**Hand-over after the visit to the packaging-machine builder**

The customer builds bench machines for vacuum packing, and also sells pumps for lifting tables, degassing pots and vacuum chucks. They want an oil-sealed, single-stage rotary vane vacuum pump, built as one unit with its single-phase motor. We expect 3,000 a year. It sells in the middle of the market, so cost matters but must not shorten its life.

What they need:

- Displacement of at least 16 m³/h on 50 Hz mains, and 2 mbar or lower with the inlet closed.
- Packed food is damp. The pump must carry off water vapour at inlet pressures up to 30 mbar without filling its oil with water.
- When the power goes, no oil may rise into the customer's line.
- It exhausts into the room, so no visible oil mist. Some users will pipe the exhaust away through a G1/2 thread.
- Inlet: KF25 to ISO 2861, facing up.
- Supply: 220 V, 50 Hz, from a switched 10 A wall socket, with a GB 1002 plug.
- Shelf space under the machine: 370 mm long, 260 mm wide and 240 mm high, without cord and hose.
- Mass up to 20 kg, because one person lifts it in.
- Continuous running through a shift, indoors, at up to 30 °C.
- Yearly service by a fitter with hand tools. Oil, filter and vanes must be changed with the motor left in place.

It pumps air, water vapour and its own oil mist, nothing corrosive.

Our shop machines castings and bar. Tooling has to pay for itself on this one pump, and assembly is bench work with hand tools and simple gauges, so close fits must be settable by a fitter.

---

**What the numbers ask for**

A two-pole motor turns at about 2,800 rpm on 50 Hz. For 16 m³/h the chamber must sweep at least 95 cm³ a turn. Compressing that flow takes little power: the isothermal peak is outlet pressure × flow / e, about 180 W at 4.9 l/s. Vane friction and cold oil take more, so I choose a 750 W motor, which gives 2.6 N·m. It draws about 1,050 W, or 4.8 A with a power factor near one.

The hard load on the shaft is gas pressure on one side of the rotor. A clogged mist filter may hold the exhaust 0.5 bar over atmosphere, so the upper bound is 0.15 N/mm² × 68 × 65 mm = 663 N.

**Fast and short, with the tank alongside**

A four-pole motor would run cooler and quieter. At 1,400 rpm, 16 m³/h needs 190 cm³ a turn, so the same bore grows from 65 to about 118 mm long. That takes the unit from 327 to about 380 mm, over the 370 mm shelf. The two-pole motor stays.

The oil tank could stand in front of the pump. The pump and motor alone measure 314 mm from the cover's fins to the cowl. A tank just wide enough for a 52 mm mist cartridge adds 61 mm and makes 375 mm. It would also block the way to the vanes. The tank therefore runs alongside pump and motor, where the width allows it.

**The chamber and its 0.04 mm gap**

The bore is 76 mm, the rotor 68 mm and the length 65 mm, with the axes 3.96 mm apart. A cell at its largest averages 7.2 mm high over a 75 mm arc: 35 cm³. Three cells make 105 cm³ a turn, or 17.6 m³/h.

At the closest point 0.04 mm is left between rotor and bore, sealed by oil. Machining alone would have to hold that gap across three parts. Instead the fitter lays a feeler strip in it, tightens two M5 screws, then reams and dowels the cylinder to the motor flange. Those screws and dowels keep the setting when the end cover comes off.

The vanes are glass-epoxy laminate, 4 mm thick and 20 mm high. Each weighs 9.6 g, so it presses on the bore with 0.0096 kg × (293 rad/s)² × 0.025 m = 21 N. Steel vanes would press about four times as hard. No springs are needed.

**One shaft, two bearings**

The rotor hangs on the end of the motor shaft, in front of a 6204 bearing. A third bearing in the end cover would stiffen it, but the fitter would have to disturb a bearing to reach the vanes, and three castings would have to line up.

The price is bending. At 663 N the 19 mm neck beside the bearing sees 663 × 46.5 mm / 673 mm³ = 46 MPa. This reverses every turn; notches raise it about 2.5 times to 115 MPa, under the roughly 250 MPa that C45 endures. The rotor's centre moves by an estimated few hundredths of a millimetre, comparable with the gap. The gas pushes it away from the outlet side, so the gap opens instead of rubbing, but leaks more. The rotor's tilt must still be worked out against its end float.

The rotor slides on its key and floats 0.08 mm between the end faces. The motor's heat growth therefore does not push it into a wall.

**Oil without an oil pump**

A gear pump would feed the oil surely, but adds a drive and a seal. The pressure difference between tank and chamber does the work for nothing. Oil passes a screened 2 mm jet and drillings to the shaft seal, the hub rooms in both end faces and the slots under the vanes. A groove 2 × 0.4 mm in the end cover meters it into the filling cell.

Gas and oil leave through a 0.4 mm spring-steel reed. The reed lies in a chest that keeps it under oil, because the sill of the tank's window stands 4.5 mm above the top of the outlet. Large drops fall out in the tank. The rest meets a glass-fibre cartridge, and oil that drips from it returns through a separate 0.5 mm jet and a ball valve.

**Damp goods and power cuts**

Vapour condenses if it is compressed alone. An adjustable needle valve with a filter admits air through a 4 mm tube into a cell already closed to the inlet, and the vapour leaves with that air.

Under the inlet flange sits a rubber-faced disc on a light spring. At its full lift of 4 mm, a quarter of the 16 mm throat, it does not narrow the flow. The spring pushes with 0.068 N against 0.030 N of weight. Over the 23 mm seat that takes 0.9 mbar to open. A stronger spring would shut more surely, but would use up more of the 2 mbar target.

**Making 3,000 a year**

- Cylinder, motor flange and end cover are sand-cast ductile iron, with draft and grinding stock. One material keeps the gap steady as they warm.
- Tank and inlet flange are gravity die cast in aluminium, the tank on a sand core.
- Exhaust cover and rear shield are small and thin enough for pressure die casting.
- The motor frame is a sawn extrusion with one section throughout. It is shrunk onto the stator with 0.2 mm interference, of which about 0.13 mm remains at 80 °C.
- Rotor, shaft, inlet adapter, plug and jets start as bar. Reed and stop are laser cut.
- Fan, terminal box, lid and dust cap are moulded, so they need draft and even walls.

Bearings, seals, stator and cage, capacitor, cartridge, sight glass, gland, cord and screws are bought.

**Order of assembly**

1. Fit the front bearing in the flange, then the shaft with its cage and rear bearing, then the seal.
2. Add the frame with its stator, the rear shield, fan and cowl.
3. Key on the rotor, set and dowel the cylinder, drop in the vanes and close the end cover.
4. Fit the reed and stop, then the tank, jets, cartridge and exhaust cover.
5. Fit the check disc, inlet flange, screen and adapter, then the ballast line.
6. Fit feet, terminal box and wiring. Fill, run warm, test and cap.

**Check against the brief**

- Displacement: met, 17.6 m³/h swept against 16.
- 2 mbar: to be tested. I expect about 1.5 mbar, and the check disc accounts for 0.9 of it.
- Water vapour at 30 mbar: to be tested.
- No oil into the line: not yet met. The disc closes the line, but oil can still run through the metering groove into the stopped chamber at up to 0.3 l/min. The feed needs a valve that shuts at standstill; none is in the model yet.
- No visible mist: to be tested with a new and a year-old cartridge.
- KF25 inlet facing up and G1/2 exhaust: met.
- Supply: met, about 5 A from a 10 A socket, with the right plug; the starting current has yet to be measured. The socket has the switch, so the pump has none.
- Shelf: met, 327 × 228 × 213 mm over fittings and screw heads, against 370 × 260 × 240.
- Mass: met, 18 kg against 20.
- Continuous running at 30 °C: to be tested. I estimate a little over 80 °C in the pump. The run capacitor is rated for 85 °C and sits over the motor, so its temperature must be measured.
- Service: met. Four screws free the end cover with its ballast line, and the vanes slide out. Four more free the cartridge. Oil drains at the front and is filled at the top.
- Life: not shown. With 663 N on the rotor the 6204 lasts about 16,000 h; vane wear needs an endurance run.
- 3,000 a year with tooling that pays back, and a middle price: not costed. The gap is set with a feeler strip, as the bench needs. The end float can't be set, so rotors must be paired with cylinders by measured length.

Two more weak spots go to test. There is no start capacitor, so a cold start, or one with oil in the chamber, depends on the run capacitor alone; if the motor stalls, a start capacitor must be added. The ballast line should swing at about 62 Hz, against 47 Hz from the shaft, which is clear but not by much.

design.py (build123d, millimetres) builds the pieces and their assembly, and ends with product, the parts list, where each made piece names the folder of its shop programs. Its other words: bodies: what moves as one, the first standing still; joins: how the copies of a body hold; joints: a tree, each at 0 in the pose drawn; after: joints that move first; holds_by: the pair that keeps a setting, or hand, or load; loose: taken away before the rest moves; flexible: thin and springy; stops: copies that meet at the end of a range; followers: pushed along until they touch; springs: their two ends; order: each copy with the way it comes from, and how far; show: about six seconds of the product at work; bends: pressed aside as the other moves; in_place: wound, tied or threaded where it sits; limbs: a latch, tab or flap that bends as part of its piece; yearly: how many are made in a year; spec: the ratings, loads, sizes and flows of such a product; harnesses: wires and cables with their ends, holds and runs, cut to length; fills: oil, gas, sand, potting or vacuum in a vessel, not drawn. Part 1 of 3:

FILE: design.py
"""Single-stage oil-sealed rotary vane vacuum pump, 16 m3/h, built as one unit with its 0.75 kW motor."""
from math import cos, hypot, radians, sin, sqrt, tan

from build123d import *


# Layout
AXIS_Z, FOOT_H = 92, 20
INLET_Y = -114.5
DRAFT, DIE_DRAFT = 1.2, 2
UP, DOWN = (Align.CENTER, Align.CENTER, Align.MIN), (Align.CENTER, Align.CENTER, Align.MAX)

# Threads: ISO 261 coarse, ISO 228 pipe
G18, G14, G12, G34 = 9.728, 13.157, 20.955, 26.441
PITCH = {4: 0.7, 5: 0.8, 6: 1, G18: 0.907, G14: 1.337, G12: 1.814, G34: 1.814}
TAP_DRILL = {4: 3.3, 5: 4.2, 6: 5, G18: 8.8, G14: 11.8, G12: 19, G34: 24.5}
CLEAR = {4: 4.5, 5: 5.5, 6: 6.6}
GRIP = {"reed": 8.5, "inlet": 9, "body": 11.5, "tie": 9, "tank": 10, "exhaust": 9, "setting": 10.5}  # how far each screw may go in
RELIEF = 3
CORD, GROOVE_W, GROOVE_H = 2, 2.7, 1.5  # ISO 3601 face grooves

# Chamber: 105 cm3 a turn, clockwise as seen from the end cover
BORE, ROTOR_D, CHAMBER_L = 76, 68, 65
SEAL_GAP, END_GAP, SEAL_ANGLE = 0.04, 0.04, 140
VANE_T, VANE_H, VANE_PLAY, VANE_ANGLES = 4, 20, 0.1, (0, 120, 240)
SLOT_OFFSET, SLOT_FLOOR, VANE_L = 12, 7, CHAMBER_L - 0.15
ROTOR_BORE, KEYWAY = 18, 6.05  # the rotor slides on its key and floats between the end faces
KEY, KEY_L, KEY_SINK, KEY_RISE, KEY_AT = 6, 25, 3.5, 2.8, -16.5  # DIN 6885
ROTOR_L = CHAMBER_L - 2 * END_GAP
OFFSET = (BORE - ROTOR_D) / 2 - SEAL_GAP
BORE_X, BORE_V = -OFFSET * cos(radians(SEAL_ANGLE)), -OFFSET * sin(radians(SEAL_ANGLE))
FLANGE_Y, COVER_Y = INLET_Y + CHAMBER_L / 2, INLET_Y - CHAMBER_L / 2

# Cylinder; v is the height over the shaft
BODY_R, LUG_R, FACE_RING = 53, 8, 80
BODY_SCREWS = [(BORE_X + x, BORE_V + v) for x in (-42, 42) for v in (-28, 28)]
SETTING_SCREWS, SETTING_SINK, SETTING_SINK_H = [(-49.5, -8.5), (26, -50)], 10, 5.5  # they hold the cylinder while the cover is off
DOWELS, DOWEL_D, DOWEL_HOLE, DOWEL_L = [(-48, 19.5), (32, -41)], 6, 5.98, 20  # they keep the sealing gap
INLET_W, INLET_V = 56, 66
INLET_SCREWS = [(x, y) for x in (-20, 20) for y in (-20, 20)]
VALVE_ROOM, VALVE_ROOM_H, GUIDE_D, GUIDE_HOLE, GUIDE_L, GUIDE_SINK = 34, 21, 2.5, 2.48, 16, 4.5
CHANNEL_W = 24
PAD_X, PAD_T, PAD_LOW, PAD_HIGH, PAD_EAR, PAD_R = -65, 9.5, -66, 68, 16, 4
PAD_BOLTS = [(y, v) for y in (-23, 23) for v in (PAD_LOW + PAD_EAR / 2, PAD_HIGH - PAD_EAR / 2)]
NECK_V, NECK_W = 46, 30
OUTLET_D, OUTLET_V, OUTLET_L = 13, 7, 36
SCALLOP_D, SCALLOP_H, SCALLOP_ANGLE = 32, 3.5, 168  # it opens the bore round the outlet, so that the rotor doesn't mask it
SCALLOP_AT = Vector(BORE_X, BORE_V) + Vector((BORE - SCALLOP_D) / 2 + SCALLOP_H, 0).rotate(Axis.Z, SCALLOP_ANGLE)
FOOT_X, FOOT_STUD, FOOT_SEAT = 26, 10, 26

# Oil feed: sump, screened jet, gallery, flange. It floods the shaft seal, the hub rooms in both end faces and the slots under the vanes,
# and leaves by a groove into the filling cell, which is under the tank's pressure at any inlet pressure
GALLERY_Y, GALLERY_W, GALLERY_H, FEED_V, OIL_V = 22, 4, 3, -47, -19
FEED_GALLERY = [(-GALLERY_Y, FEED_V), (GALLERY_Y, FEED_V), (GALLERY_Y, OIL_V)]
FEED_AT, FEED_RING, FEED_RING_SEAT = Vector(-44, OIL_V), 5, 9.5  # from the cylinder into the flange
FEED_SINK, FEED_INNER, FEED_OUTER, FEED_LUG, FEED_TAP = 6, 19.5, 58, 7, 7.5
FEED_WAY = FEED_AT.normalized()
FEED_MOUTH, FEED_L = FEED_WAY * FEED_OUTER - (0, 0, FEED_SINK), FEED_OUTER - FEED_INNER + 1
HUB_ROOM, HUB_ROOM_H = 44, 3
METER_W, METER_H, METER_ANGLE = 2, 0.4, -30  # 0.3 l/min of warm oil at full vacuum
METER = [Vector(r, 0).rotate(Axis.Z, METER_ANGLE) for r in (HUB_ROOM / 2 - 2, ROTOR_D / 2 + 2)]

# Oil return: well under the mist filter, screened jet, ball valve, a gallery of its own, a cell that is shut off from the inlet
RETURN_V, RETURN_PORT, RETURN_PORT_L = 30, 3, 35
RETURN_GALLERY = [(-GALLERY_Y, RETURN_V), (-GALLERY_Y, OIL_V)]
BALL_D, BALL_ROOM, BALL_ROOM_H, BALL_AT, BALL_LIFT = 5, 5.5, 5, 3.45, 2.95
RETURN_SPRING, RETURN_SPRING_L = dict(wire=0.2, outer=3.6, active_coils=6, free_length=6.5), 5.5  # 0.08 bar opens it

# Exhaust reed, in a chest that stays full of oil up to the tank's window
CHEST, CHEST_V, CHEST_H = (24, 68, 5), -2, 10
REED_W, REED_T, REED_L, REED_ROOT, REED_LIFT = 18, 0.4, 34, 6, 5  # it swings at 290 Hz, twice the rate of the cells
REED_SCREWS = [(-4.5, 0), (4.5, 0)]
STOP_T, STOP_BEND, STOP_RADIUS = 1.5, 8, 3
REED_V = OUTLET_V - REED_L

# End cover and gas ballast
COVER_T, COVER_SEAT, COVER_SPOT, FIN_H, FIN_R = 15, 13.5, 11, 21, 69
FIN_T, RIB_T = 4.3, 4.9  # ductile iron fills no wall under 4
BALLAST_X, BALLAST_V, BALLAST_DEPTH = -28.5, -15, 11
BALLAST_PORT, BALLAST_PORT_D = (-31.2, -16), 2.5
ELBOW_THREAD, ELBOW_OUT, ELBOW_SEAT, ELBOW_LEAN = 7, 8, 11, 3.3  # the tube leans past the cover's screw
FLAP_D, FLAP_FLATS, FLAP_T = 8.4, 6.8, 3
TUBE_D, TUBE_WALL, TUBE_BEND = 4, 1, 36
TUBE_LEGS = [(56, 90), (38, 66), (34, 7)]  # length, slope

# Inlet
PLATE_T, BOSS_D, BOSS_H, SEAT_D, LEDGE_H, INLET_RING = 7, 33, 21, 16, 3, 38
KF_D, KF_RIM, KF_TAPER, KF_RECESS, KF_RECESS_H, KF_NECK = 40, 3, 15, 26.2, 2.5, 28  # ISO 2861 KF25
ADAPTER_H, ADAPTER_BORE, ADAPTER_KEY, ADAPTER_NOSE, ADAPTER_THREAD = 18, 14.2, 14, 18, 13.5
ADAPTER_RING, RING_RECESS, INLET_TAP = 21, 26.2, 15
SCREEN_T = 0.5
DISC_D, DISC_T, STEM_D, DISC_H, DISC_LIFT, FACING_T = 26, 1.2, 4.3, 16, 4, 1
GUIDE_BORE, GUIDE_DEPTH, GUIDE_VENT, SEAT_RECESS = 2.6, 12.5, 1.2, (23, 1)
CHECK_SPRING = dict(wire=0.3, outer=5.1, active_coils=30, free_length=22)  # over twice the disc's weight; 0.9 mbar opens it
CAP_T, CAP_H, CAP_BEAD, CAP_OFF = 1, 5.5, 0.35, 40
CHECK_SPRING_L = VALVE_ROOM_H - FACING_T - DISC_T
INLET_Z = AXIS_Z + INLET_V
KF_Z = INLET_Z + BOSS_H + ADAPTER_H

# Oil tank
TANK_X, TANK_W, TANK_FRONT, TANK_REAR, TANK_TOP, TANK_EDGE = -111, 87, -159, 54, 212, 4
TANK_WALL, SUMP_REAR, SLOPE_Z, WEB_Z, BULKHEAD_Y, BULKHEAD_T = 4.5, -70, 118, 134, -2, 10
GASKET_T = 1  # hard fibre jointing, which bears the screws' full torque
TANK_PAD = PAD_X - GASKET_T - TANK_X
WINDOW, WINDOW_V, PAD_RIB_Y, PAD_RIB_T, PAD_RIB_H = (24, 14, 5), 25, 16.2, 6, 26
FILL_Y, FILL_SEAT, FILL_SEAT_H, FILL_RING, FILL_RING_T = 29, 36.5, 3, (26.5, 36), 2
PLUG_D, PLUG_T, PLUG_L, PLUG_KEY, PLUG_KEY_H, PLUG_SQUEEZE = 33.5, 2.5, 12, 8, 6, 0.3
PLUG_EDGE, PLUG_NECK, PLUG_PILOT = 0.8, 23.6, (8.2, 7.5)
OIL_Z, DRAIN_Z, FACE_Y, FILTER_Z, FILTER_MOUTH = 62, 32, -163, 171, 56
EXHAUST_W, EXHAUST_T, EXHAUST_R = 72, 6.5, 5
EXHAUST_SCREWS = [(x, v) for x in (-27.5, 27.5) for v in (-27.5, 27.5)]
PORT_D, PORT_H, EXHAUST_HOLLOW = 29, 15, 3
FILTER_D, FILTER_L, SPIGOT_D, KNOB_D, KNOB_L = 52, 135, 25, 25, 20
CRADLE_X, CRADLE_PLAY, CRADLE_END, CRADLE_RAMP = 13, 0.6, 8, 16  # two ribs lead the cartridge to its seat
FILTER_SPRING = dict(wire=3, outer=31.5, active_coils=3, free_length=33)  # 61 N, against 25 N on a clogged cartridge
JET_X, JET_ZS, JET_SEAT, JET_SEAT_Y, JET_SEAT_L, JET_MOUTH = 28, (AXIS_Z + FEED_V, AXIS_Z + RETURN_V), 7, -144, 10.5, 7.8
JET_HEAD, JET_HEAD_T = 14, 5
JET_L, JET_THREAD, JET_STEM, JET_WASHER, JET_RING = 25, 9, JET_SEAT - 0.1, (10.2, 14, 1), (4.5, 1.5)
JET_NECK, JET_WAIST, JET_GROOVE = (8.2, -2, 0), (5, -18, -10.5), (4.6, -23.5, -21.5)  # diameter, from, to
FEED_BORE, RETURN_BORE, JET_BORE_AT, JET_LEAD, JET_LEAD_L = 2, 0.5, -15, 2.5, 11.5
WELL_R = 7
EXHAUST_Y = FACE_Y - GASKET_T
FILTER_SPRING_L = BULKHEAD_Y - FILTER_L - EXHAUST_Y

# Motor
HUB_T, FLANGE_T, FLANGE_R, RIB_PITCH, SPIGOT_H = 11.5, 30, 65.5, 13, 4
TRACK_D, SEAL_D, SEAL_W, SEAL_BACK, LIP_LEAD = 19, 30, 7, 26, 2.5  # the seal's track passes clear through the bearing
BEARING_AT, LEAK_ROOM, LEAK_ROOM_H, WEEP_D = 14, 40, 2, 4  # oil that passes the seal drips out underneath
AIR_SLOT, AIR_SLOT_W, AIR_SLOT_H = [(12.5, 59), (29, 53)], 5, 20.5  # the crown's ducts blow out between the ribs
FRONT_BEARING, REAR_BEARING = (20, 28.6, 47, 14), (15, 21.4, 35, 11)  # 6204 and 6202: bore, inner ring, outside, width
CLIP_GROOVE, CLIP_GROOVE_W, FAN_GROOVE, FAN_GROOVE_W = 49.5, 1.85, 13.4, 1.1  # DIN 472 and 471
FRAME_L, FRAME_R, CROWN_V, CROWN_R, CROWN_W = 126, 59, 66, 100, 73
STATOR_D, STATOR_LEAD, STATOR_BORE, STACK_AT, STACK_L, CAGE_BORE = 110, 1, 58, 56, 75, 24
TIE_LUG = 5.4
TIES = [(x, v) for x in (-49, 49) for v in (-40, 40)]
RAIL_X, RAIL_T, RAIL_AT = 40, 10, 106
SHIELD_T, SHIELD_HUB, REAR_BEARING_AT, WAVE_H = 5, 20, 4, 1.7
FAN_D, FAN_H, FAN_HUB, FAN_BORE, FAN_FLAT, FAN_AT = 116, 30, 20, 14, 5.5, 181
FAN_GRIP = 0.2  # the middle of its bore is so much under the shaft
COWL_D, COWL_T, COWL_L, COWL_GAP, COWL_SCREW_AT = 140, 1, 68, 4, 8.5
GRILLE, GRILLE_R, GRILLE_PITCH = 7, 1, 10
GRILLE_HOLES = [(i * GRILLE_PITCH, j * GRILLE_PITCH) for i in range(-4, 5) for j in range(-4, 5) if hypot(i, j) < 4.3]
FRAME_BORE = STATOR_D - 0.2  # shrunk onto the stator; 0.13 is left at 80 C
REAR_BORE = FRAME_BORE - 1.6  # the stator lands on the step
SPIGOT_R, REAR_SPIGOT_R = [(bore + 0.04) / 2 for bore in (FRAME_BORE, REAR_BORE)]  # tight: they hold the pump's rotor square
WEEP_AT, WEEP_L = (0, -FRAME_R, -BEARING_AT - 0.5), FRAME_R - LEAK_ROOM / 2 + 1
FRAME_Y = FLANGE_Y + FLANGE_T
SHIELD_Y = FRAME_Y + FRAME_L
SHAFT_NOSE, SHAFT_TAIL, SHAFT_CHAMFER, CENTRE_H = -53, FAN_AT + FAN_HUB + 4, 0.8, 3
REAR_SEAT = FLANGE_T + FRAME_L + REAR_BEARING_AT
SHAFT_STEPS = [(ROTOR_BORE, SHAFT_NOSE), (TRACK_D, HUB_ROOM_H), (FRONT_BEARING[0], BEARING_AT), (26, BEARING_AT + FRONT_BEARING[3]), (CAGE_BORE, STACK_AT),
               (20, STACK_AT + STACK_L), (REAR_BEARING[0], REAR_SEAT), (FAN_BORE, FAN_AT)]  # diameter, start
SHAFT_FITS = [-0.02, 0, 0.01, 0, 0.05, 0, 0.01, 0]  # bearing seats m5

# Terminal box
BOX_Y, BOX_H, BOX_WALL, BOX_W, BOX_CORNER, RIM_T = -15, 32, 2.5, 86, 15, 2
LID_W, LID_T, LID_RISE, LID_PANEL, LID_CORNER, LID_SLOPE = 92, 5, 6, 81, 13.5, 42
LID_SCREWS = [(x, y) for x in (-37.5, 37.5) for y in (-37.5, 37.5)]
GLAND_H, GLAND_L, GLAND_HOLE = 15.8, 26, 20.2  # the floor holds the nut by a flat; the gland turns under the rim
FOAM_T, FOAM_GAP = 1.5, 1  # as cut, and as squeezed
LID_R, LID_PILOT, LID_PILOT_H = 6, 3.1, 11
BOX_SCREWS, LEAD_AT, LEAD_HOLE, EARTH_AT = (-13.5, 24), -25, 14, 11
EARTH_SPOT, EARTH_SPOT_H, STAR_T, LUG_T, LOCK_T = 10, 0.5, 0.9, 0.8, 0.9  # the spot is faced after painting
LUG_Z = STAR_T - EARTH_SPOT_H
POST_H, STRIP_AT, STRIP_PITCH = 8.5, (28, -4), 8
CAPACITOR, EAR_AT, EAR_W = (44, 58, 30), (-32, -6), 8  # it lies on two ribs, clear of the hot floor
BOX_Z = AXIS_Z + CROWN_V
LID_Z = BOX_Z + BOX_H + FOAM_GAP

# Mains cord, tied in a hank beside the motor
PLUG_AT, CORD_D, CORD_IN, TIE_Y = (31, -84, 174), 7.2, 9.5, 55
HANK = [(3, 68, 176), (8, 90, 178), (19, 107, 176), (35, 116, 166), (50, 106, 156), (62, 83, 152),
        (66, TIE_Y, 151), (66, 22, 142), (67, -12, 138), (82, -23, 139), (98, -9, 142), (90, 25, 148),
        (78, TIE_Y, 161), (82, 85, 155), (88, 115, 149), (90, 143, 150), (76, 151, 150), (63, 139, 148), (69, 110, 147), (72, 83, 151),
        (72, TIE_Y, 156), (81, 24, 137), (93, -3, 117), (81, -12, 117), (67, -3, 126), (66, 30, 131),
        (60, TIE_Y, 146), (48, 71, 150), (26, 83, 163), (12, 101, 167), (9, 115, 177), (19, 122, 183), (35, 118, 181), (43, 104, 168), (53, 80, 159),
        (59, TIE_Y, 154), (56, 25, 150), (53, -8, 151), (66, -16, 152), (80, -4, 153), (76, 25, 158),
        (71, TIE_Y, 164), (75, 85, 169), (81, 115, 176), (65, 126, 178), (51, 113, 177), (55, 83, 169),
        (65, TIE_Y, 159), (58, 25, 165), (53, -10, 168), (50, -42, 171), (35, -62, 173)]


def turned(*outline):
    """A solid about z from its half section (r, z)."""
    with BuildPart() as part:
        with BuildSketch(Plane.XZ):
            Polygon(*outline, align=None)
        revolve(axis=Axis.Z)
    return part.part


def ring(bore, outside, height):
    with BuildPart() as part:
        Cylinder(outside / 2, height, align=UP)
        Hole(bore / 2)
    return part.part


def hexagon(flats, low, high):
    with BuildPart() as part:
        with BuildSketch(Plane.XY.offset(low)):
            RegularPolygon(flats / 2, 6, major_radius=False)
        extrude(amount=high - low)
    return part.part


def drilled(d, depth, point=0.18):
    """A hole down from z = 0, with the drill's point."""
    return turned((0, 0), (d / 2, 0), (d / 2, -depth), (0, -depth - point * d))


def tap_depths(d, grip):
    """Depths of tap and drill for a screw that goes in by grip."""
    return grip + 2 * PITCH[d], grip + 4.5 * PITCH[d]


def tapped(d, grip):
    tap, drill = tap_depths(d, grip)
    return drilled(TAP_DRILL[d], drill) + Solid.make_cylinder(d / 2, tap, Plane.XY.offset(-tap))


def corners(sketch):
    """The vertices at which an outline really turns."""
    def turns(vertex):
        a, b = [edge % t for edge in sketch.edges() for t in (0, 1) if (edge @ t - Vector(vertex)).length < 1e-4]
        return abs(a.dot(b)) < 0.99
    return sketch.vertices().filter_by(turns)


def facing(origin, way):
    return Plane(origin, z_dir=way).location


def body_outline():
    with BuildSketch() as outline:
        with Locations((BORE_X, BORE_V)):
            Circle(BODY_R)
        with Locations(BODY_SCREWS):
            Circle(LUG_R)
    return outline.sketch


def ears(places, radius):
    """Round-ended lugs that run toward the centre."""
    with BuildSketch() as lugs:
        for x, y in places:
            SlotCenterPoint((0.9 * x, 0.9 * y), (x, y), 2 * radius)
    return lugs.sketch


def slots(path, width):
    """What a round cutter sweeps along a path."""
    with BuildSketch() as swept:
        for a, b in zip(path, path[1:]):
            SlotCenterPoint((Vector(a) + Vector(b)) / 2, b, width)
    return swept.sketch


def between_ribs(x, floor, thick):
    """The room round six ribs that stand on z = floor."""
    on_floor = Align.CENTER, Align.MIN
    with BuildPart() as room:
        with BuildSketch(Plane.XZ) as section:
            with Locations((x, floor)):
                Rectangle(200, 20, align=on_floor)
                with GridLocations(RIB_PITCH, 0, 6, 1):
                    Trapezoid(thick, 21, 90 - DRAFT, align=on_floor, mode=Mode.SUBTRACT)
            fillet(section.vertices().group_by(Axis.Y)[0], 2)
        extrude(amount=100, both=True)
    return room.part


def octagon(width, corner):
    with BuildSketch() as outline:
        Rectangle(width, width)
        chamfer(outline.vertices(), corner)
    return outline.sketch


# ---- Pump


def cylinder_casting(stock=0):
    with BuildPart() as casting:
        with BuildSketch() as outline:
            add(body_outline())
            for x0, x1, v0, v1 in [(-INLET_W / 2 - 1, INLET_W / 2 + 1, 0, INLET_V + stock),  # inlet block
                                   (PAD_X - stock, PAD_X + PAD_T + 2, PAD_LOW, PAD_HIGH),  # tank flange
                                   (PAD_X, 0, -42, 36),  # web
                                   (FOOT_X - 11, FOOT_X + 11, FOOT_H - AXIS_Z - stock, 0)]:  # leg
                with Locations((x0, v0)):
                    Rectangle(x1 - x0, v1 - v0, align=Align.MIN)
            fillet(corners(outline), 2.5)
        extrude(amount=CHAMBER_L / 2 + stock, taper=DRAFT)
        mirror(about=Plane.XY)
        with BuildSketch():
            with Locations((PAD_X + 5, 0)):
                Rectangle(40, NECK_V, align=Align.MIN)
        extrude(amount=NECK_W, taper=DRAFT)
        fillet(casting.edges().filter_by_position(Axis.Z, NECK_W - 0.1, NECK_W + 0.1).sort_by(Axis.Y)[-1], 4)
    return casting.part


def inlet_channel():
    """Cored from the valve room round the bore, so that a cell fills until it is largest."""
    with BuildPart() as channel:
        with BuildSketch() as outline:
            with Locations((BORE_X + 7, BORE_V + 13.5)):
                Circle(30)
            with Locations((8, 0)):
                Rectangle(13, INLET_V - 10, align=Align.MIN)
                Rectangle(50, 60, align=Align.MIN, mode=Mode.INTERSECT)
            fillet(corners(outline), 3)
        extrude(amount=CHANNEL_W / 2, taper=DRAFT)
        mirror(about=Plane.XY)
    return channel.part


def make_cylinder():
    sole = FOOT_H - AXIS_Z
    top = Plane((0, INLET_V, 0), x_dir=(1, 0, 0), z_dir=(0, 1, 0))
    face = Plane((PAD_X, 0, 0), x_dir=(0, 0, -1), z_dir=(1, 0, 0))
    pad = lambda y, v: facing((PAD_X, v, -y), (-1, 0, 0))
    with BuildPart() as cylinder:
        add(cylinder_casting(2))
        with BuildSketch():  # machined faces
            back, low, high = PAD_X + PAD_T, PAD_LOW + PAD_EAR, PAD_HIGH - PAD_EAR
            Polygon((PAD_X, sole), (back, sole), (back, low), (-40, low), (-40, sole), (70, sole), (70, INLET_V), (-40, INLET_V),
                    (-40, high), (back, high), (back, 80), (PAD_X, 80), align=None)
        extrude(amount=CHAMBER_L / 2, both=True, mode=Mode.INTERSECT)
        with Locations((BORE_X, BORE_V)):
            Hole(BORE / 2)
            with Locations((0, 0, -CHAMBER_L / 2), (0, 0, CHAMBER_L / 2 - GROOVE_H)):
                add(ring(FACE_RING, FACE_RING + 2 * GROOVE_W, GROOVE_H), mode=Mode.SUBTRACT)
        add(inlet_channel(), mode=Mode.SUBTRACT)
        with Locations(BODY_SCREWS):
            Hole(CLEAR[6] / 2)
        with Locations([(x, v, CHAMBER_L / 2) for x, v in SETTING_SCREWS]):
            CounterBoreHole(CLEAR[5] / 2, SETTING_SINK / 2, SETTING_SINK_H)
        with Locations(top):
            Cylinder(VALVE_ROOM / 2, VALVE_ROOM_H, align=DOWN, mode=Mode.SUBTRACT)
            with Locations((0, 0, -VALVE_ROOM_H)):
                add(drilled(GUIDE_HOLE, GUIDE_SINK + 1), mode=Mode.SUBTRACT)
            with Locations(INLET_SCREWS):
                add(tapped(5, GRIP["inlet"]), mode=Mode.SUBTRACT)
        with Locations(DOWELS):
            Hole(DOWEL_D / 2)
        with Locations(SCALLOP_AT):
            Cylinder(SCALLOP_D / 2, CHANNEL_W, mode=Mode.SUBTRACT)
        with Locations(pad(0, OUTLET_V)):
            add(drilled(OUTLET_D, OUTLET_L), mode=Mode.SUBTRACT)
        with BuildSketch(face):
            with Locations((0, CHEST_V)):
                RectangleRounded(*CHEST)
        extrude(amount=CHEST_H, mode=Mode.SUBTRACT)
        with Locations([pad(y, REED_V) * Pos(Z=-CHEST_H) for y, _ in REED_SCREWS]):
            add(tapped(4, GRIP["reed"]), mode=Mode.SUBTRACT)
        with Locations([pad(y, v) for y, v in PAD_BOLTS]):
            add(drilled(CLEAR[6], PAD_T + 1), mode=Mode.SUBTRACT)
        with BuildSketch(face):
            add([slots(gallery, GALLERY_W) for gallery in (FEED_GALLERY, RETURN_GALLERY)])
        extrude(amount=GALLERY_H, mode=Mode.SUBTRACT)
        with Locations(pad(*RETURN_GALLERY[-1])):
            add(drilled(RETURN_PORT, RETURN_PORT_L), mode=Mode.SUBTRACT)
        with Locations(pad(*FEED_GALLERY[-1])):
            add(drilled(TAP_DRILL[5], FEED_AT.X - PAD_X + 2.5), mode=Mode.SUBTRACT)
        with Locations(facing(FEED_AT - (0, 0, CHAMBER_L / 2), (0, 0, -1))):
            CounterBoreHole(GALLERY_W / 2, FEED_RING_SEAT / 2, GROOVE_H, CHAMBER_L / 2 - GALLERY_Y)
        with Locations(facing((FOOT_X, sole, 0), (0, -1, 0))):
            add(tapped(6, FOOT_STUD), mode=Mode.SUBTRACT)
    return cylinder.part


def flange_casting(stock=0):
    with BuildPart() as casting:
        with BuildSketch(Plane.XY.offset(-HUB_T)) as disc:
            Circle(FLANGE_R)
            split(bisect_by=Plane.ZX.offset(TIES[-1][1]))
            Circle(FRAME_R)  # no higher than the fins' roots, so that their air goes on over the pump
            with Locations(*TIES, *SETTING_SCREWS):
                Circle(TIE_LUG + 1)
            with Locations(BODY_SCREWS):
                Circle(LUG_R + 1)
            fillet(corners(disc), 3)
        extrude(amount=HUB_T - FLANGE_T - 2)
        draft(casting.faces().sort_by(Axis.Z)[1:-1], Plane.XY.offset(-HUB_T), -DRAFT)
        with BuildSketch(Plane.XY.offset(-HUB_T)):  # ribs
            Circle(FLANGE_R - 0.6)
            split(bisect_by=Plane.ZX)
        extrude(amount=HUB_T - 1.5, taper=DIE_DRAFT)
        add(between_ribs(0, -HUB_T, RIB_T), mode=Mode.SUBTRACT)
        with BuildSketch(Plane.XY.offset(-HUB_T)) as hub:
            add(body_outline())
            with Locations(SETTING_SCREWS[0], DOWELS[0]):
                Circle(DOWEL_D)
            add(slots([SETTING_SCREWS[1], DOWELS[1]], 2 * DOWEL_D))
            with Locations(FEED_WAY * (FEED_OUTER - FEED_LUG)):
                Circle(FEED_LUG)
            fillet(corners(hub), 3)
        extrude(amount=HUB_T + stock, taper=DRAFT)
        rear = -FLANGE_T - SPIGOT_H - stock
        add(turned((0, -FLANGE_T), (FRAME_R - 1, -FLANGE_T), (STATOR_D / 2 + 2, rear), (0, rear)))
        with BuildSketch(Plane.XZ) as hollow:  # room for the winding's end
            Polygon((32, -21), (46, -21), (50, -40), (29, -40), align=None)
            fillet(hollow.vertices().group_by(Axis.Y)[-1], 3)
        revolve(axis=Axis.Z, mode=Mode.SUBTRACT)
    return casting.part


def bearing_bore():
    """(r, z) from the motor's side: bearing seat, leak room, the hole behind the seal."""
    seat, back, floor = FRONT_BEARING[2] / 2, -FLANGE_T - SPIGOT_H, LEAK_ROOM_H - BEARING_AT
    return [(seat + 0.8, back), (seat, back + 0.8), (seat, -BEARING_AT), (LEAK_ROOM / 2, -BEARING_AT), (LEAK_ROOM / 2, floor), (SEAL_BACK / 2, floor)]


def seal_bore():
    """(r, z) from the pump's side: hub room, lead-in, seal seat."""
    floor = -HUB_ROOM_H - SEAL_W
    return [(HUB_ROOM / 2, 0), (HUB_ROOM / 2, -HUB_ROOM_H), (SEAL_D / 2 + 0.4, -HUB_ROOM_H), (SEAL_D / 2, -HUB_ROOM_H - 1), (SEAL_D / 2, floor), (SEAL_BACK / 2, floor)]


def make_motor_flange():
    with BuildPart() as flange:
        add(flange_casting())
        with Locations((0, 0, -FLANGE_T - SPIGOT_H)):
            add(ring(2 * SPIGOT_R, 160, SPIGOT_H), mode=Mode.SUBTRACT)
        add(turned((0, -FLANGE_T - SPIGOT_H), *bearing_bore(), *seal_bore()[::-1], (0, 0)), mode=Mode.SUBTRACT)
        with Locations((0, 0, -BEARING_AT - FRONT_BEARING[3])):
            Cylinder(CLIP_GROOVE / 2, CLIP_GROOVE_W, align=DOWN, mode=Mode.SUBTRACT)
        with Locations(BODY_SCREWS):
            add(tapped(6, GRIP["body"]), mode=Mode.SUBTRACT)
        with Locations(SETTING_SCREWS):
            add(tapped(5, GRIP["setting"]), mode=Mode.SUBTRACT)
        with Locations([facing((x, v, -FLANGE_T), (0, 0, -1)) for x, v in TIES]):
            add(tapped(5, GRIP["tie"]), mode=Mode.SUBTRACT)
        with Locations(DOWELS):
            add(drilled(DOWEL_HOLE, DOWEL_L / 2 + 1), mode=Mode.SUBTRACT)
        with Locations(facing(FEED_MOUTH, FEED_WAY)):
            add(drilled(TAP_DRILL[5], FEED_L, 0.3), mode=Mode.SUBTRACT)
            Hole(2.5, FEED_TAP)
        with Locations(FEED_AT, FEED_WAY * FEED_INNER):
            Hole(GALLERY_W / 2, FEED_SINK)
        with Locations(facing(WEEP_AT, (0, -1, 0))):
            Hole(WEEP_D / 2, WEEP_L)
        with BuildSketch(Plane.XY.offset(-FLANGE_T)):
            add(slots(AIR_SLOT, AIR_SLOT_W))
            mirror(about=Plane.YZ)
        extrude(amount=AIR_SLOT_H, dir=(0, 0, 1), mode=Mode.SUBTRACT)
    return flange.part


def cover_casting(stock=0):
    with BuildPart() as casting:
        with BuildSketch(Plane.XY.offset(-2)) as plate:
            with Locations((BORE_X, BORE_V)):  # fins
                with GridLocations(RIB_PITCH, 0, 6, 1):
                    Rectangle(FIN_T + 1.2, 2 * FIN_R)
                Circle(FIN_R, mode=Mode.INTERSECT)
            add(body_outline())
            fillet(corners(plate), 1.8)
        extrude(amount=FIN_H + 2)
        draft(casting.faces().sort_by(Axis.Z)[1:-1], Plane.XY, DRAFT)
        add(between_ribs(BORE_X, COVER_T, FIN_T), mode=Mode.SUBTRACT)
        with BuildSketch(Plane.XY.offset(COVER_T)):
            with Locations((BALLAST_X, BALLAST_V)):
                RectangleRounded(24, 17, 2)
        extrude(amount=FIN_H - COVER_T + stock, taper=DIE_DRAFT)
        split(bisect_by=Plane.XY.offset(-stock))
    return casting.part


def make_end_cover():
    with BuildPart() as cover:
        add(cover_casting())
        with Locations([(x, v, COVER_T) for x, v in BODY_SCREWS]):
            CounterBoreHole(CLEAR[6] / 2, COVER_SPOT / 2, COVER_T - COVER_SEAT)
        with Locations((BALLAST_X, BALLAST_V, FIN_H)):
            add(drilled(TAP_DRILL[G18], BALLAST_DEPTH), mode=Mode.SUBTRACT)
            Hole(G18 / 2, ELBOW_THREAD + 1.5)
        with Locations(BALLAST_PORT):
            Hole(BALLAST_PORT_D / 2)
        Cylinder(HUB_ROOM / 2, HUB_ROOM_H, align=UP, mode=Mode.SUBTRACT)
        extrude(slots(METER, METER_W), amount=METER_H, mode=Mode.SUBTRACT)
    return cover.part


def make_rotor():
    with BuildPart() as rotor:
        with BuildSketch():
            Circle(ROTOR_D / 2)
            Circle(ROTOR_BORE / 2, mode=Mode.SUBTRACT)
            Rectangle(ROTOR_BORE / 2 + KEY_RISE, KEYWAY, align=(Align.MIN, Align.CENTER), mode=Mode.SUBTRACT)
            with Locations([Rot(Z=a) * Pos(SLOT_FLOOR, SLOT_OFFSET) for a in VANE_ANGLES]):
                Rectangle(ROTOR_D, VANE_T + VANE_PLAY, align=(Align.MIN, Align.CENTER), mode=Mode.SUBTRACT)
        extrude(amount=ROTOR_L / 2, both=True)
    return rotor.part


def make_vane():
    with BuildPart() as vane:
        with BuildSketch():
            Circle(VANE_T / 2)
            Rectangle(VANE_H - VANE_T / 2, VANE_T, align=(Align.MAX, Align.CENTER))
        extrude(amount=VANE_L / 2, both=True)
    return vane.part


def vane_reach(angle):
    """How far along its slot the centre of a vane's tip stands when it runs on the bore."""
    centre = Vector(BORE_X, BORE_V).rotate(Axis.Z, -angle)
    return centre.X + sqrt((BORE / 2 - VANE_T / 2 - 0.02) ** 2 - (SLOT_OFFSET - centre.Y) ** 2)


def make_reed():
    with BuildPart() as reed:
        with BuildSketch() as flat:
            with Locations((0, -REED_ROOT)):
                Rectangle(REED_W, REED_L + REED_ROOT, align=(Align.CENTER, Align.MIN))
            fillet(flat.vertices().group_by(Axis.Y)[0], 2)
            with Locations((0, REED_L)):
                Circle(REED_W / 2)
            with Locations(REED_SCREWS):
                Circle(CLEAR[4] / 2, mode=Mode.SUBTRACT)
        extrude(amount=REED_T)
    return reed.part


def make_reed_stop():
    with BuildPart() as stop:
        with Locations((0, -REED_ROOT)):
            Box(REED_W, REED_ROOT + STOP_BEND, STOP_T, align=(Align.CENTER, Align.MIN, Align.MIN))
        revolve(stop.faces().sort_by(Axis.Y)[-1], Axis((0, STOP_BEND, STOP_T + STOP_RADIUS), (1, 0, 0)), REED_LIFT)
        extrude(stop.faces().sort_by(Axis.Y)[-1], amount=REED_L)
        with Locations(REED_SCREWS):
            Hole(CLEAR[4] / 2)
    return stop.part


def tube_corners():
    points = [Vector()]
    for length, slope in TUBE_LEGS:
        points.append(points[-1] + Vector(0, length, 0).rotate(Axis.X, slope))
    return points


def make_ballast_tube():
    with BuildPart() as tube:
        with BuildLine():
            FilletPolyline(tube_corners(), radius=TUBE_BEND)
        with BuildSketch():
            Circle(TUBE_D / 2)
            Circle(TUBE_D / 2 - TUBE_WALL, mode=Mode.SUBTRACT)
        sweep()
    return tube.part


def make_ballast_disc():
    with BuildPart() as disc:
        with BuildSketch():  # air passes its flats; pressure from the cell lays it on the elbow's bore
            Circle(FLAP_D / 2)
            Rectangle(FLAP_FLATS, FLAP_FLATS, mode=Mode.INTERSECT)
        extrude(amount=FLAP_T)
    return disc.part


# ---- Inlet


def inlet_casting(stock=0):
    with BuildPart() as casting:
        with BuildSketch(Plane.XY.offset(-stock)):
            RectangleRounded(INLET_W, INLET_W, 4)
        extrude(amount=PLATE_T + stock, taper=DIE_DRAFT)
        with BuildSketch(Plane.XY.offset(PLATE_T)):
            Circle(BOSS_D / 2 + 0.5)
        extrude(amount=BOSS_H - PLATE_T + stock, taper=DIE_DRAFT)
        fillet(casting.edges().filter_by(GeomType.CIRCLE).sort_by(SortBy.RADIUS)[-1], 2)
    return casting.part


def make_inlet_flange():
    with BuildPart() as flange:
        add(inlet_casting())
        with Locations((0, 0, BOSS_H)):
            CounterBoreHole(SEAT_D / 2, TAP_DRILL[G12] / 2, BOSS_H - LEDGE_H)
            CounterBoreHole(G12 / 2, RING_RECESS / 2, GROOVE_H, INLET_TAP)
        Cylinder(SEAT_RECESS[0] / 2, SEAT_RECESS[1], align=UP, mode=Mode.SUBTRACT)
        add(ring(INLET_RING, INLET_RING + 2 * GROOVE_W, GROOVE_H), mode=Mode.SUBTRACT)
        with Locations(INLET_SCREWS):
            Hole(CLEAR[5] / 2)
    return flange.part


def adapter_outline():
    """(r, z) from the nose that holds the screen to the KF face."""
    nose, back, r = LEDGE_H + SCREEN_T - BOSS_H, ADAPTER_H - KF_RIM, ADAPTER_NOSE / 2
    return [(r, nose), (r, -ADAPTER_THREAD), (G12 / 2, 1.5 - ADAPTER_THREAD), (G12 / 2, 0), (KF_NECK / 2, 0),
            (KF_NECK / 2, back - (KF_D - KF_NECK) / 2 * tan(radians(KF_TAPER))), (KF_D / 2, back), (KF_D / 2, ADAPTER_H)]


def make_inlet_adapter():
    with BuildPart() as adapter:
        outline = adapter_outline()
        add(turned((0, outline[0][1]), *outline, (0, ADAPTER_H)))
        with Locations((0, 0, -GROOVE_H - RELIEF)):  # thread relief
            add(ring(ADAPTER_NOSE, KF_NECK, RELIEF), mode=Mode.SUBTRACT)
        with Locations((0, 0, ADAPTER_H)):
            CounterBoreHole(ADAPTER_BORE / 2, KF_RECESS / 2, KF_RECESS_H)
        add(hexagon(ADAPTER_KEY, -BOSS_H, ADAPTER_H), mode=Mode.SUBTRACT)
    return adapter.part


def make_dust_cap():
    r = KF_D / 2
    return turned((0, CAP_T), (r + CAP_T - 0.4, CAP_T), (r + CAP_T, CAP_T - 0.4), (r + CAP_T + 0.15, CAP_T - CAP_H), (r + 0.1, CAP_T - CAP_H),
                  (r - CAP_BEAD, -KF_RIM - 0.6), (r + 0.05, -KF_RIM), (r, 0), (0, 0))


def make_check_disc():
    with BuildPart() as disc:
        Cylinder(DISC_D / 2, DISC_T, align=UP)
        Cylinder(STEM_D / 2, DISC_H, align=UP)
        with Locations((0, 0, DISC_H)):
            add(drilled(GUIDE_BORE, GUIDE_DEPTH), mode=Mode.SUBTRACT)
        with Locations(facing((0, 0, DISC_H - GUIDE_DEPTH + GUIDE_VENT), (1, 0, 0))):
            Hole(GUIDE_VENT / 2)
    return disc.part


def make_disc_facing():
    with BuildPart() as rubber:
        Cylinder(DISC_D / 2, FACING_T, align=UP)
    return rubber.part


def coil(spring, length):
    return ring(spring["outer"] - 2 * spring["wire"], spring["outer"], length)


def make_check_spring():
    return coil(CHECK_SPRING, CHECK_SPRING_L)


# ---- Oil tank


def tank_outline(inset=0):
    with BuildSketch() as outline:
        Polygon((TANK_FRONT, FOOT_H - 1), (SUMP_REAR, FOOT_H - 1), (TANK_REAR, SLOPE_Z), (TANK_REAR, TANK_TOP + 10), (TANK_FRONT, TANK_TOP + 10), align=None)
        if inset:
            offset(amount=-inset)
    return outline.sketch


def cradle():
    r, start = FILTER_D / 2 + CRADLE_PLAY, BULKHEAD_Y - FILTER_L
    with BuildPart() as ribs:
        with Locations([(x, start, WEB_Z) for x in (-CRADLE_X, CRADLE_X)]):
            Box(TANK_WALL, FILTER_L - CRADLE_END, r, align=(Align.CENTER, Align.MIN, Align.MIN))
        with Locations(facing((0, start, FILTER_Z), (0, 1, 0))):
            add(turned((0, 0), (r + 4, 0), (r, CRADLE_RAMP), (r, FILTER_L), (0, FILTER_L)), mode=Mode.SUBTRACT)
    return ribs.part


def tank_room():
    """Sump and riser, and over the web the filter's room; posts are left for the tapped holes."""
    half = TANK_W / 2 - TANK_WALL
    with BuildPart() as room:
        with BuildSketch(Plane.YZ) as side:
            add(tank_outline(TANK_WALL))
            with Locations((BULKHEAD_Y + BULKHEAD_T, WEB_Z - TANK_WALL)):
                Rectangle(200, 100, align=(Align.MAX, Align.MIN), mode=Mode.SUBTRACT)
            with Locations((0, TANK_TOP - 13)):
                Rectangle(200, 100, align=(Align.CENTER, Align.MIN), mode=Mode.SUBTRACT)
            with Locations((BULKHEAD_Y, WEB_Z)):
                Rectangle(BULKHEAD_Y - FACE_Y - 17, TANK_TOP - TANK_WALL - WEB_Z, align=(Align.MAX, Align.MIN))
        extrude(amount=half, both=True)
        fillet(room.edges(), 4)
        with Locations([facing((TANK_PAD, INLET_Y + y, AXIS_Z + v), (-1, 0, 0)) for y, v in PAD_BOLTS]):
            Cone(14, 6.5, 19, align=UP, mode=Mode.SUBTRACT)
        for z, r, y in (JET_ZS[0], WELL_R, JET_SEAT_Y), (JET_ZS[1], WELL_R + TANK_WALL, TANK_FRONT):  # bosses for the jets
            with BuildSketch(Plane.XZ.offset(PAD_RIB_Y - INLET_Y)):
                with Locations((JET_X - r, z)):
                    RectangleRounded(4 * r, 2 * r, 3, align=(Align.MIN, Align.CENTER))
            extrude(amount=INLET_Y - PAD_RIB_Y - y, mode=Mode.SUBTRACT)
        with BuildSketch(Plane.YZ.offset(JET_X)) as well:  # the filter's room drains into it
            wall, floor, gutter = TANK_FRONT + TANK_WALL, JET_ZS[1] - WELL_R, JET_SEAT_Y + WELL_R
            Polygon((wall, floor), (JET_SEAT_Y, floor), (JET_SEAT_Y, WEB_Z - 4), (gutter, WEB_Z - 4), (gutter, WEB_Z + 3), (wall, WEB_Z + 3), align=None)
            fillet(well.vertices(), 1.5)
        extrude(amount=WELL_R, both=True)
        add(cradle(), mode=Mode.SUBTRACT)
        with Locations([(TANK_PAD, INLET_Y + side * PAD_RIB_Y, 0) for side in (-1, 1)]):  # ribs keep the wall flat on its gasket
            Box(2 * PAD_RIB_H, PAD_RIB_T, WEB_Z - 1, align=UP, mode=Mode.SUBTRACT)
        with Locations(facing((0, BULKHEAD_Y, FILTER_Z), (0, 1, 0))):  # lead-in for the cartridge's O-ring
            Cone(SPIGOT_D / 2 + 1.5, SPIGOT_D / 2 - 2.5, 6, align=UP)
        with Locations((0, INLET_Y, FOOT_H)):
            Cone(12, 7, 20, align=UP, mode=Mode.SUBTRACT)
    return room.part


def tank_mouths(reach=0):
    """The cored window over the reed, and the filter's mouth."""
    with BuildPart() as mouths:
        with BuildSketch(Plane.YZ.offset(TANK_PAD - 12)):
            with Locations((INLET_Y, AXIS_Z + WINDOW_V)):
                RectangleRounded(*WINDOW)
        extrude(amount=12 + reach)
        with BuildSketch(Plane.XZ.offset(-FACE_Y - 25)):
            with Locations((0, FILTER_Z)):
                Circle(FILTER_MOUTH / 2)
        extrude(amount=25 + reach)
    return mouths.part


def tank_casting(stock=0):
    with BuildPart() as casting:
        with BuildSketch(Plane.YZ):
            add(tank_outline())
        extrude(amount=TANK_W / 2)
        draft(casting.faces().sort_by(Axis.X)[1:-1], Plane.YZ, DRAFT)
        split(bisect_by=Plane.XY.offset(TANK_TOP), keep=Keep.BOTTOM)
        fillet(casting.edges().filter_by_position(Axis.X, 1, TANK_W), TANK_EDGE)
        mirror(about=Plane.YZ)
        with BuildSketch(Plane.YZ.offset(TANK_W / 2)):  # pad for the cylinder
            with Locations((INLET_Y, AXIS_Z + (PAD_LOW + PAD_HIGH) / 2)):
                RectangleRounded(CHAMBER_L + 1, PAD_HIGH - PAD_LOW + 1, PAD_R)
        extrude(amount=TANK_PAD - TANK_W / 2 + stock, taper=10)
        with BuildSketch(Plane.XZ.offset(-TANK_FRONT - 2)):  # pads for exhaust cover, sight glass, drain and jets
            with Locations((0, FILTER_Z)):
                RectangleRounded(EXHAUST_W + 0.5, EXHAUST_W + 0.5, EXHAUST_R)
            with Locations((0, OIL_Z)):
                Circle(16)
            with Locations((0, DRAIN_Z + 1.5)):
                Circle(11)
            with Locations([(JET_X, z) for z in JET_ZS]):
                Circle(JET_HEAD / 2 + 1.5)
        extrude(amount=TANK_FRONT + 2 - FACE_Y + stock, taper=DIE_DRAFT)
    return casting.part


def make_oil_tank():
    pad = lambda y, v: facing((TANK_PAD, INLET_Y + y, AXIS_Z + v), (1, 0, 0))
    front = lambda x, z: facing((x, FACE_Y, z), (0, -1, 0))
    with BuildPart() as tank:
        add(tank_casting())
        add(tank_room(), mode=Mode.SUBTRACT)
        add(tank_mouths(), mode=Mode.SUBTRACT)
        with Locations((0, FILL_Y, TANK_TOP)):
            CounterBoreHole(G34 / 2, FILL_SEAT / 2, FILL_SEAT_H, 20)
        with Locations(facing((0, BULKHEAD_Y, FILTER_Z), (0, -1, 0))):
            Hole(SPIGOT_D / 2, BULKHEAD_T + 1)
        with Locations([front(x, FILTER_Z + v) for x, v in EXHAUST_SCREWS]):
            add(tapped(6, GRIP["exhaust"]), mode=Mode.SUBTRACT)
        for thread, z in (G12, OIL_Z), (G14, DRAIN_Z):
            with Locations(front(0, z)):
                Hole(thread / 2, 14)
        with Locations([pad(y, v) for y, v in PAD_BOLTS]):
            add(tapped(6, GRIP["tank"]), mode=Mode.SUBTRACT)
        with Locations([front(JET_X, z) for z in JET_ZS]):
            Hole(G18 / 2, JET_THREAD + 1)
            with Locations((0, 0, FACE_Y - JET_SEAT_Y)):
                add(drilled(JET_SEAT, JET_SEAT_L), mode=Mode.SUBTRACT)
                Cone(0, JET_MOUTH / 2, JET_MOUTH / 2 / tan(radians(30)), align=DOWN, mode=Mode.SUBTRACT)
        with Locations(pad(*FEED_GALLERY[0])):
            add(drilled(GALLERY_W, TANK_PAD - JET_X), mode=Mode.SUBTRACT)
        with Locations(pad(*RETURN_GALLERY[0])):
            add([drilled(BALL_ROOM, BALL_ROOM_H), drilled(RETURN_PORT, TANK_PAD - JET_X)], mode=Mode.SUBTRACT)
        with Locations(facing((0, INLET_Y, FOOT_H), (0, 0, -1))):
            Cylinder(FOOT_SEAT / 2, 2, align=UP, mode=Mode.SUBTRACT)
            add(tapped(6, FOOT_STUD), mode=Mode.SUBTRACT)
    return tank.part


def make_tank_gasket():
    with BuildPart() as gasket:
        with BuildSketch():
            with Locations((0, (PAD_LOW + PAD_HIGH) / 2)):
                RectangleRounded(CHAMBER_L, PAD_HIGH - PAD_LOW, PAD_R)
            with Locations((0, CHEST_V)):
                RectangleRounded(*CHEST, mode=Mode.SUBTRACT)
            with Locations(*PAD_BOLTS, FEED_GALLERY[0], RETURN_GALLERY[0]):
                Circle(CLEAR[6] / 2, mode=Mode.SUBTRACT)
        extrude(amount=GASKET_T)
    return gasket.part


def make_fill_plug():
    r = G34 / 2
    with BuildPart() as plug:
        add(turned((0, -PLUG_L), (r - 1.5, -PLUG_L), (r, 1.5 - PLUG_L), (r, -RELIEF), (PLUG_NECK / 2, -RELIEF), (PLUG_NECK / 2, 0),
                   (PLUG_D / 2, 0), (PLUG_D / 2, PLUG_T), (0, PLUG_T)))
        chamfer(plug.edges().filter_by(GeomType.CIRCLE).sort_by(Axis.Z)[-1], PLUG_EDGE)
        with Locations((0, 0, PLUG_T)):
            add(drilled(*PLUG_PILOT), mode=Mode.SUBTRACT)
            add(hexagon(PLUG_KEY, -PLUG_KEY_H, 0), mode=Mode.SUBTRACT)
    return plug.part


def make_fill_ring():
    return ring(*FILL_RING, FILL_RING_T)


def jet_outline():
    """(r, z) from the nose to the head's underside."""
    r, thread = JET_STEM / 2, G18 / 2
    return [(r - 0.4, -JET_L), (r, 0.4 - JET_L), (r, -JET_THREAD), (thread - 0.8, -JET_THREAD), (thread, 0.8 - JET_THREAD), (thread, 0)]


def jet(bore):  # it unscrews from the tank's front with its screen
    with BuildPart() as part:
        add([turned((0, -JET_L), *jet_outline(), (0, 0)), hexagon(JET_HEAD, 0, JET_HEAD_T)])
        for d, low, high in JET_NECK, JET_WAIST, JET_GROOVE:
            with Locations((0, 0, low)):
                add(ring(d, JET_HEAD, high - low), mode=Mode.SUBTRACT)
        with Locations(facing((0, 0, -JET_L), (0, 0, -1))):
            add(drilled(JET_LEAD, JET_LEAD_L), mode=Mode.SUBTRACT)
        with Locations(facing((0, 0, JET_BORE_AT), (0, -1, 0))):
            Cylinder(bore / 2, JET_STEM, align=UP, mode=Mode.SUBTRACT)
    return part.part


def make_feed_jet():
    return jet(FEED_BORE)


def make_return_jet():
    return jet(RETURN_BORE)


def make_return_spring():
    return coil(RETURN_SPRING, RETURN_SPRING_L)


def exhaust_port():
    return turned((0, 0), (8.2, 0), (9, PORT_H), (0, PORT_H))


def exhaust_casting():
    with BuildPart() as casting:
        with BuildSketch():
            RectangleRounded(EXHAUST_W, EXHAUST_W, EXHAUST_R)
        extrude(amount=EXHAUST_T, taper=DIE_DRAFT)
        with BuildSketch(Plane.XY.offset(EXHAUST_T)):
            Circle(PORT_D / 2)
        extrude(amount=PORT_H - EXHAUST_T, taper=DIE_DRAFT)
        fillet(casting.edges().filter_by_position(Axis.Z, EXHAUST_T - 0.1, EXHAUST_T + 0.1), 1)
        with BuildSketch():  # hollow between four ribs, on which the spring stands
            Circle(FILTER_MOUTH / 2)
            with PolarLocations(0, 2, 45, 180):
                Rectangle(EXHAUST_W, 3, mode=Mode.SUBTRACT)
        extrude(amount=EXHAUST_HOLLOW, taper=6, mode=Mode.SUBTRACT)
        with BuildSketch():
            with PolarLocations(FILTER_SPRING["outer"] / 2 + 3, 4, 45):
                Rectangle(5, 3)
        extrude(amount=-4, taper=6)
        add(exhaust_port(), mode=Mode.SUBTRACT)
    return casting.part


def make_exhaust_cover():
    with BuildPart() as cover:
        add(exhaust_casting())
        Hole(G12 / 2)
        with Locations(EXHAUST_SCREWS):
            Hole(CLEAR[6] / 2)
    return cover.part


def make_cover_gasket():
    with BuildPart() as gasket:
        with BuildSketch():
            RectangleRounded(EXHAUST_W, EXHAUST_W, EXHAUST_R)
            Circle(FILTER_MOUTH / 2, mode=Mode.SUBTRACT)
            with Locations(EXHAUST_SCREWS):
                Circle(CLEAR[6] / 2, mode=Mode.SUBTRACT)
        extrude(amount=GASKET_T)
    return gasket.part


def make_filter_spring():
    return coil(FILTER_SPRING, FILTER_SPRING_L)

# ---- Motor


def frame_section():
    with BuildSketch() as crown:
        with Locations((0, CROWN_V - CROWN_R)):
            Circle(CROWN_R)
        with Locations((0, CROWN_V)):
            Rectangle(CROWN_W, 50, mode=Mode.INTERSECT)
    with BuildSketch() as ducts:
        offset(crown.sketch, -3)
        Circle(FRAME_R, mode=Mode.SUBTRACT)
        Rectangle(LEAD_HOLE + 6, 200, mode=Mode.SUBTRACT)
        fillet(ducts.vertices(), 1)
    with BuildSketch() as section:
        Circle(FRAME_R)
        add(crown.sketch)
        with Locations([Rot(Z=middle + 9 * k) for middle, n in ((0, 3), (180, 3), (270, 2)) for k in range(-n, n + 1)]):
            with Locations((FLANGE_R - 5, 0)):
                SlotOverall(10, 3)
        add(ears(TIES, TIE_LUG))
        for side in (-1, 1):  # rails for the feet
            with Locations((side * RAIL_X, FOOT_H - AXIS_Z)):
                RectangleRounded(26, RAIL_T, 1, align=(Align.CENTER, Align.MIN))
                with Locations((-side * 9, 1)):
                    Rectangle(5, 24, align=(Align.CENTER, Align.MIN))
        add(ducts.sketch, mode=Mode.SUBTRACT)
        with Locations(TIES):
            Circle(CLEAR[5] / 2, mode=Mode.SUBTRACT)
    return section.sketch


def make_motor_frame():
    crown = lambda y: facing((0, CROWN_V, BOX_Y + y - FRAME_Y), (0, 1, 0))
    with BuildPart() as frame:
        extrude(frame_section(), amount=FRAME_L)
        with Locations((0, 0, FRAME_L)):
            CounterSinkHole(REAR_BORE / 2, REAR_BORE / 2 + STATOR_LEAD, counter_sink_angle=90)
        with Locations(Rot(X=180)):
            CounterSinkHole(FRAME_BORE / 2, FRAME_BORE / 2 + STATOR_LEAD, STACK_AT + STACK_L - FLANGE_T, counter_sink_angle=90)
        with Locations(crown(EARTH_AT)):
            Hole(EARTH_SPOT / 2, EARTH_SPOT_H)
        with Locations([crown(y) for y in (*BOX_SCREWS, EARTH_AT)]):
            Hole(2, 15)
        with Locations(crown(LEAD_AT)):
            Hole(LEAD_HOLE / 2, 15)
        with Locations([facing((x, FOOT_H - AXIS_Z, RAIL_AT), (0, -1, 0)) for x in (-RAIL_X, RAIL_X)]):
            Hole(3, RAIL_T + 1)
    return frame.part


def shield_casting(stock=0):
    spigot, seat, floor = REAR_SPIGOT_R + stock, REAR_BEARING[2] / 2 - stock, REAR_BEARING_AT + REAR_BEARING[3] + WAVE_H - stock
    lean = 1.4 * stock
    with BuildPart() as casting:
        add(turned((seat, 0), (50.5, 0), (51, -SPIGOT_H), (spigot, -SPIGOT_H), (spigot + lean, -stock), (FRAME_R, -stock), (FRAME_R - 0.2, 3.5),
                   (23.5, 3.5), (22, 5), (21.5, SHIELD_HUB), (8.5, SHIELD_HUB), (8.8, floor), (seat - lean, floor)))
        with BuildSketch(Plane.XY.offset(-stock)):  # ears for the tie screws
            add(ears(TIES, TIE_LUG))
            with PolarLocations(FRAME_R, 4):
                Rectangle(12, 9)
            Circle(FRAME_R - 2, mode=Mode.SUBTRACT)
        extrude(amount=SHIELD_T + stock, taper=DIE_DRAFT)
        with BuildSketch(Plane.XY.offset(-stock)):  # posts for the cowl
            with PolarLocations(COWL_D / 2 - 3, 4):
                Rectangle(9, 11)
            Circle(COWL_D / 2 - COWL_T, mode=Mode.INTERSECT)
        extrude(amount=18 + stock, taper=0.6)
    return casting.part


def make_rear_shield():
    with BuildPart() as shield:
        add(shield_casting())
        with Locations(TIES):
            Hole(CLEAR[5] / 2)
        with Locations([Pos(Z=COWL_GAP) * place for place in cowl_screws()]):
            Hole(2, 10)
    return shield.part


def make_shaft():
    ends = [z for _, z in SHAFT_STEPS[1:]] + [SHAFT_TAIL]
    with BuildPart() as shaft:
        for (d, start), fit, end in zip(SHAFT_STEPS, SHAFT_FITS, ends):
            with Locations((0, 0, start)):
                Cylinder((d + fit) / 2, end - start, align=UP)
        rims = shaft.edges().filter_by(GeomType.CIRCLE).sort_by(Axis.Z)
        chamfer([rims[0], rims[-1]], SHAFT_CHAMFER)
        with Locations((0, 0, FAN_AT + FAN_HUB)):
            add(ring(FAN_GROOVE, 20, FAN_GROOVE_W), mode=Mode.SUBTRACT)
        with Locations((-FAN_FLAT, 0, FAN_AT)):
            Box(5, 20, 30, align=(Align.MAX, Align.CENTER, Align.MIN), mode=Mode.SUBTRACT)
        with BuildSketch(Plane.YZ.offset(KEY_SINK - ROTOR_BORE / 2)):
            with Locations((0, KEY_AT)):
                SlotOverall(KEY_L, KEY, rotation=90)
        extrude(amount=-KEY, mode=Mode.SUBTRACT)
        with Locations((0, 0, SHAFT_NOSE)):  # centre for grinding
            Cone(CENTRE_H * tan(radians(30)), 0, CENTRE_H, align=UP, mode=Mode.SUBTRACT)
        with Locations((0, 0, SHAFT_STEPS[1][1])):  # lead-in for the seal's lip
            Cone((ROTOR_BORE + SHAFT_FITS[0]) / 2, TRACK_D / 2, LIP_LEAD, align=DOWN)
    return shaft.part


def make_fan():
    with BuildPart() as fan:
        with BuildSketch():
            Circle(FAN_D / 2)
        extrude(amount=2.5, taper=DIE_DRAFT)
        with BuildSketch(Plane.XY.offset(2.5)):
            Circle(FAN_BORE / 2 + 3.2)
        extrude(amount=FAN_HUB - 2.5, taper=1)
        with BuildSketch(Plane.XY.offset(2.5)):
            with PolarLocations(FAN_D / 2 - 20, 9):
                Rectangle(38, 2.2)
        extrude(amount=FAN_H - 2.5, taper=0.8)
        with BuildSketch(Plane.XY.offset(FAN_HUB / 2)):
            Circle((FAN_BORE - FAN_GRIP) / 2)
            with Locations((-FAN_FLAT, 0)):
                Rectangle(5, 20, align=(Align.MAX, Align.CENTER), mode=Mode.SUBTRACT)
        extrude(amount=FAN_HUB / 2, both=True, taper=-0.55, mode=Mode.SUBTRACT)
    return fan.part


def cowl_screws():
    return [Rot(Z=a) * Pos(COWL_D / 2, 0, COWL_SCREW_AT) * Rot(Y=90) for a in range(0, 360, 90)]
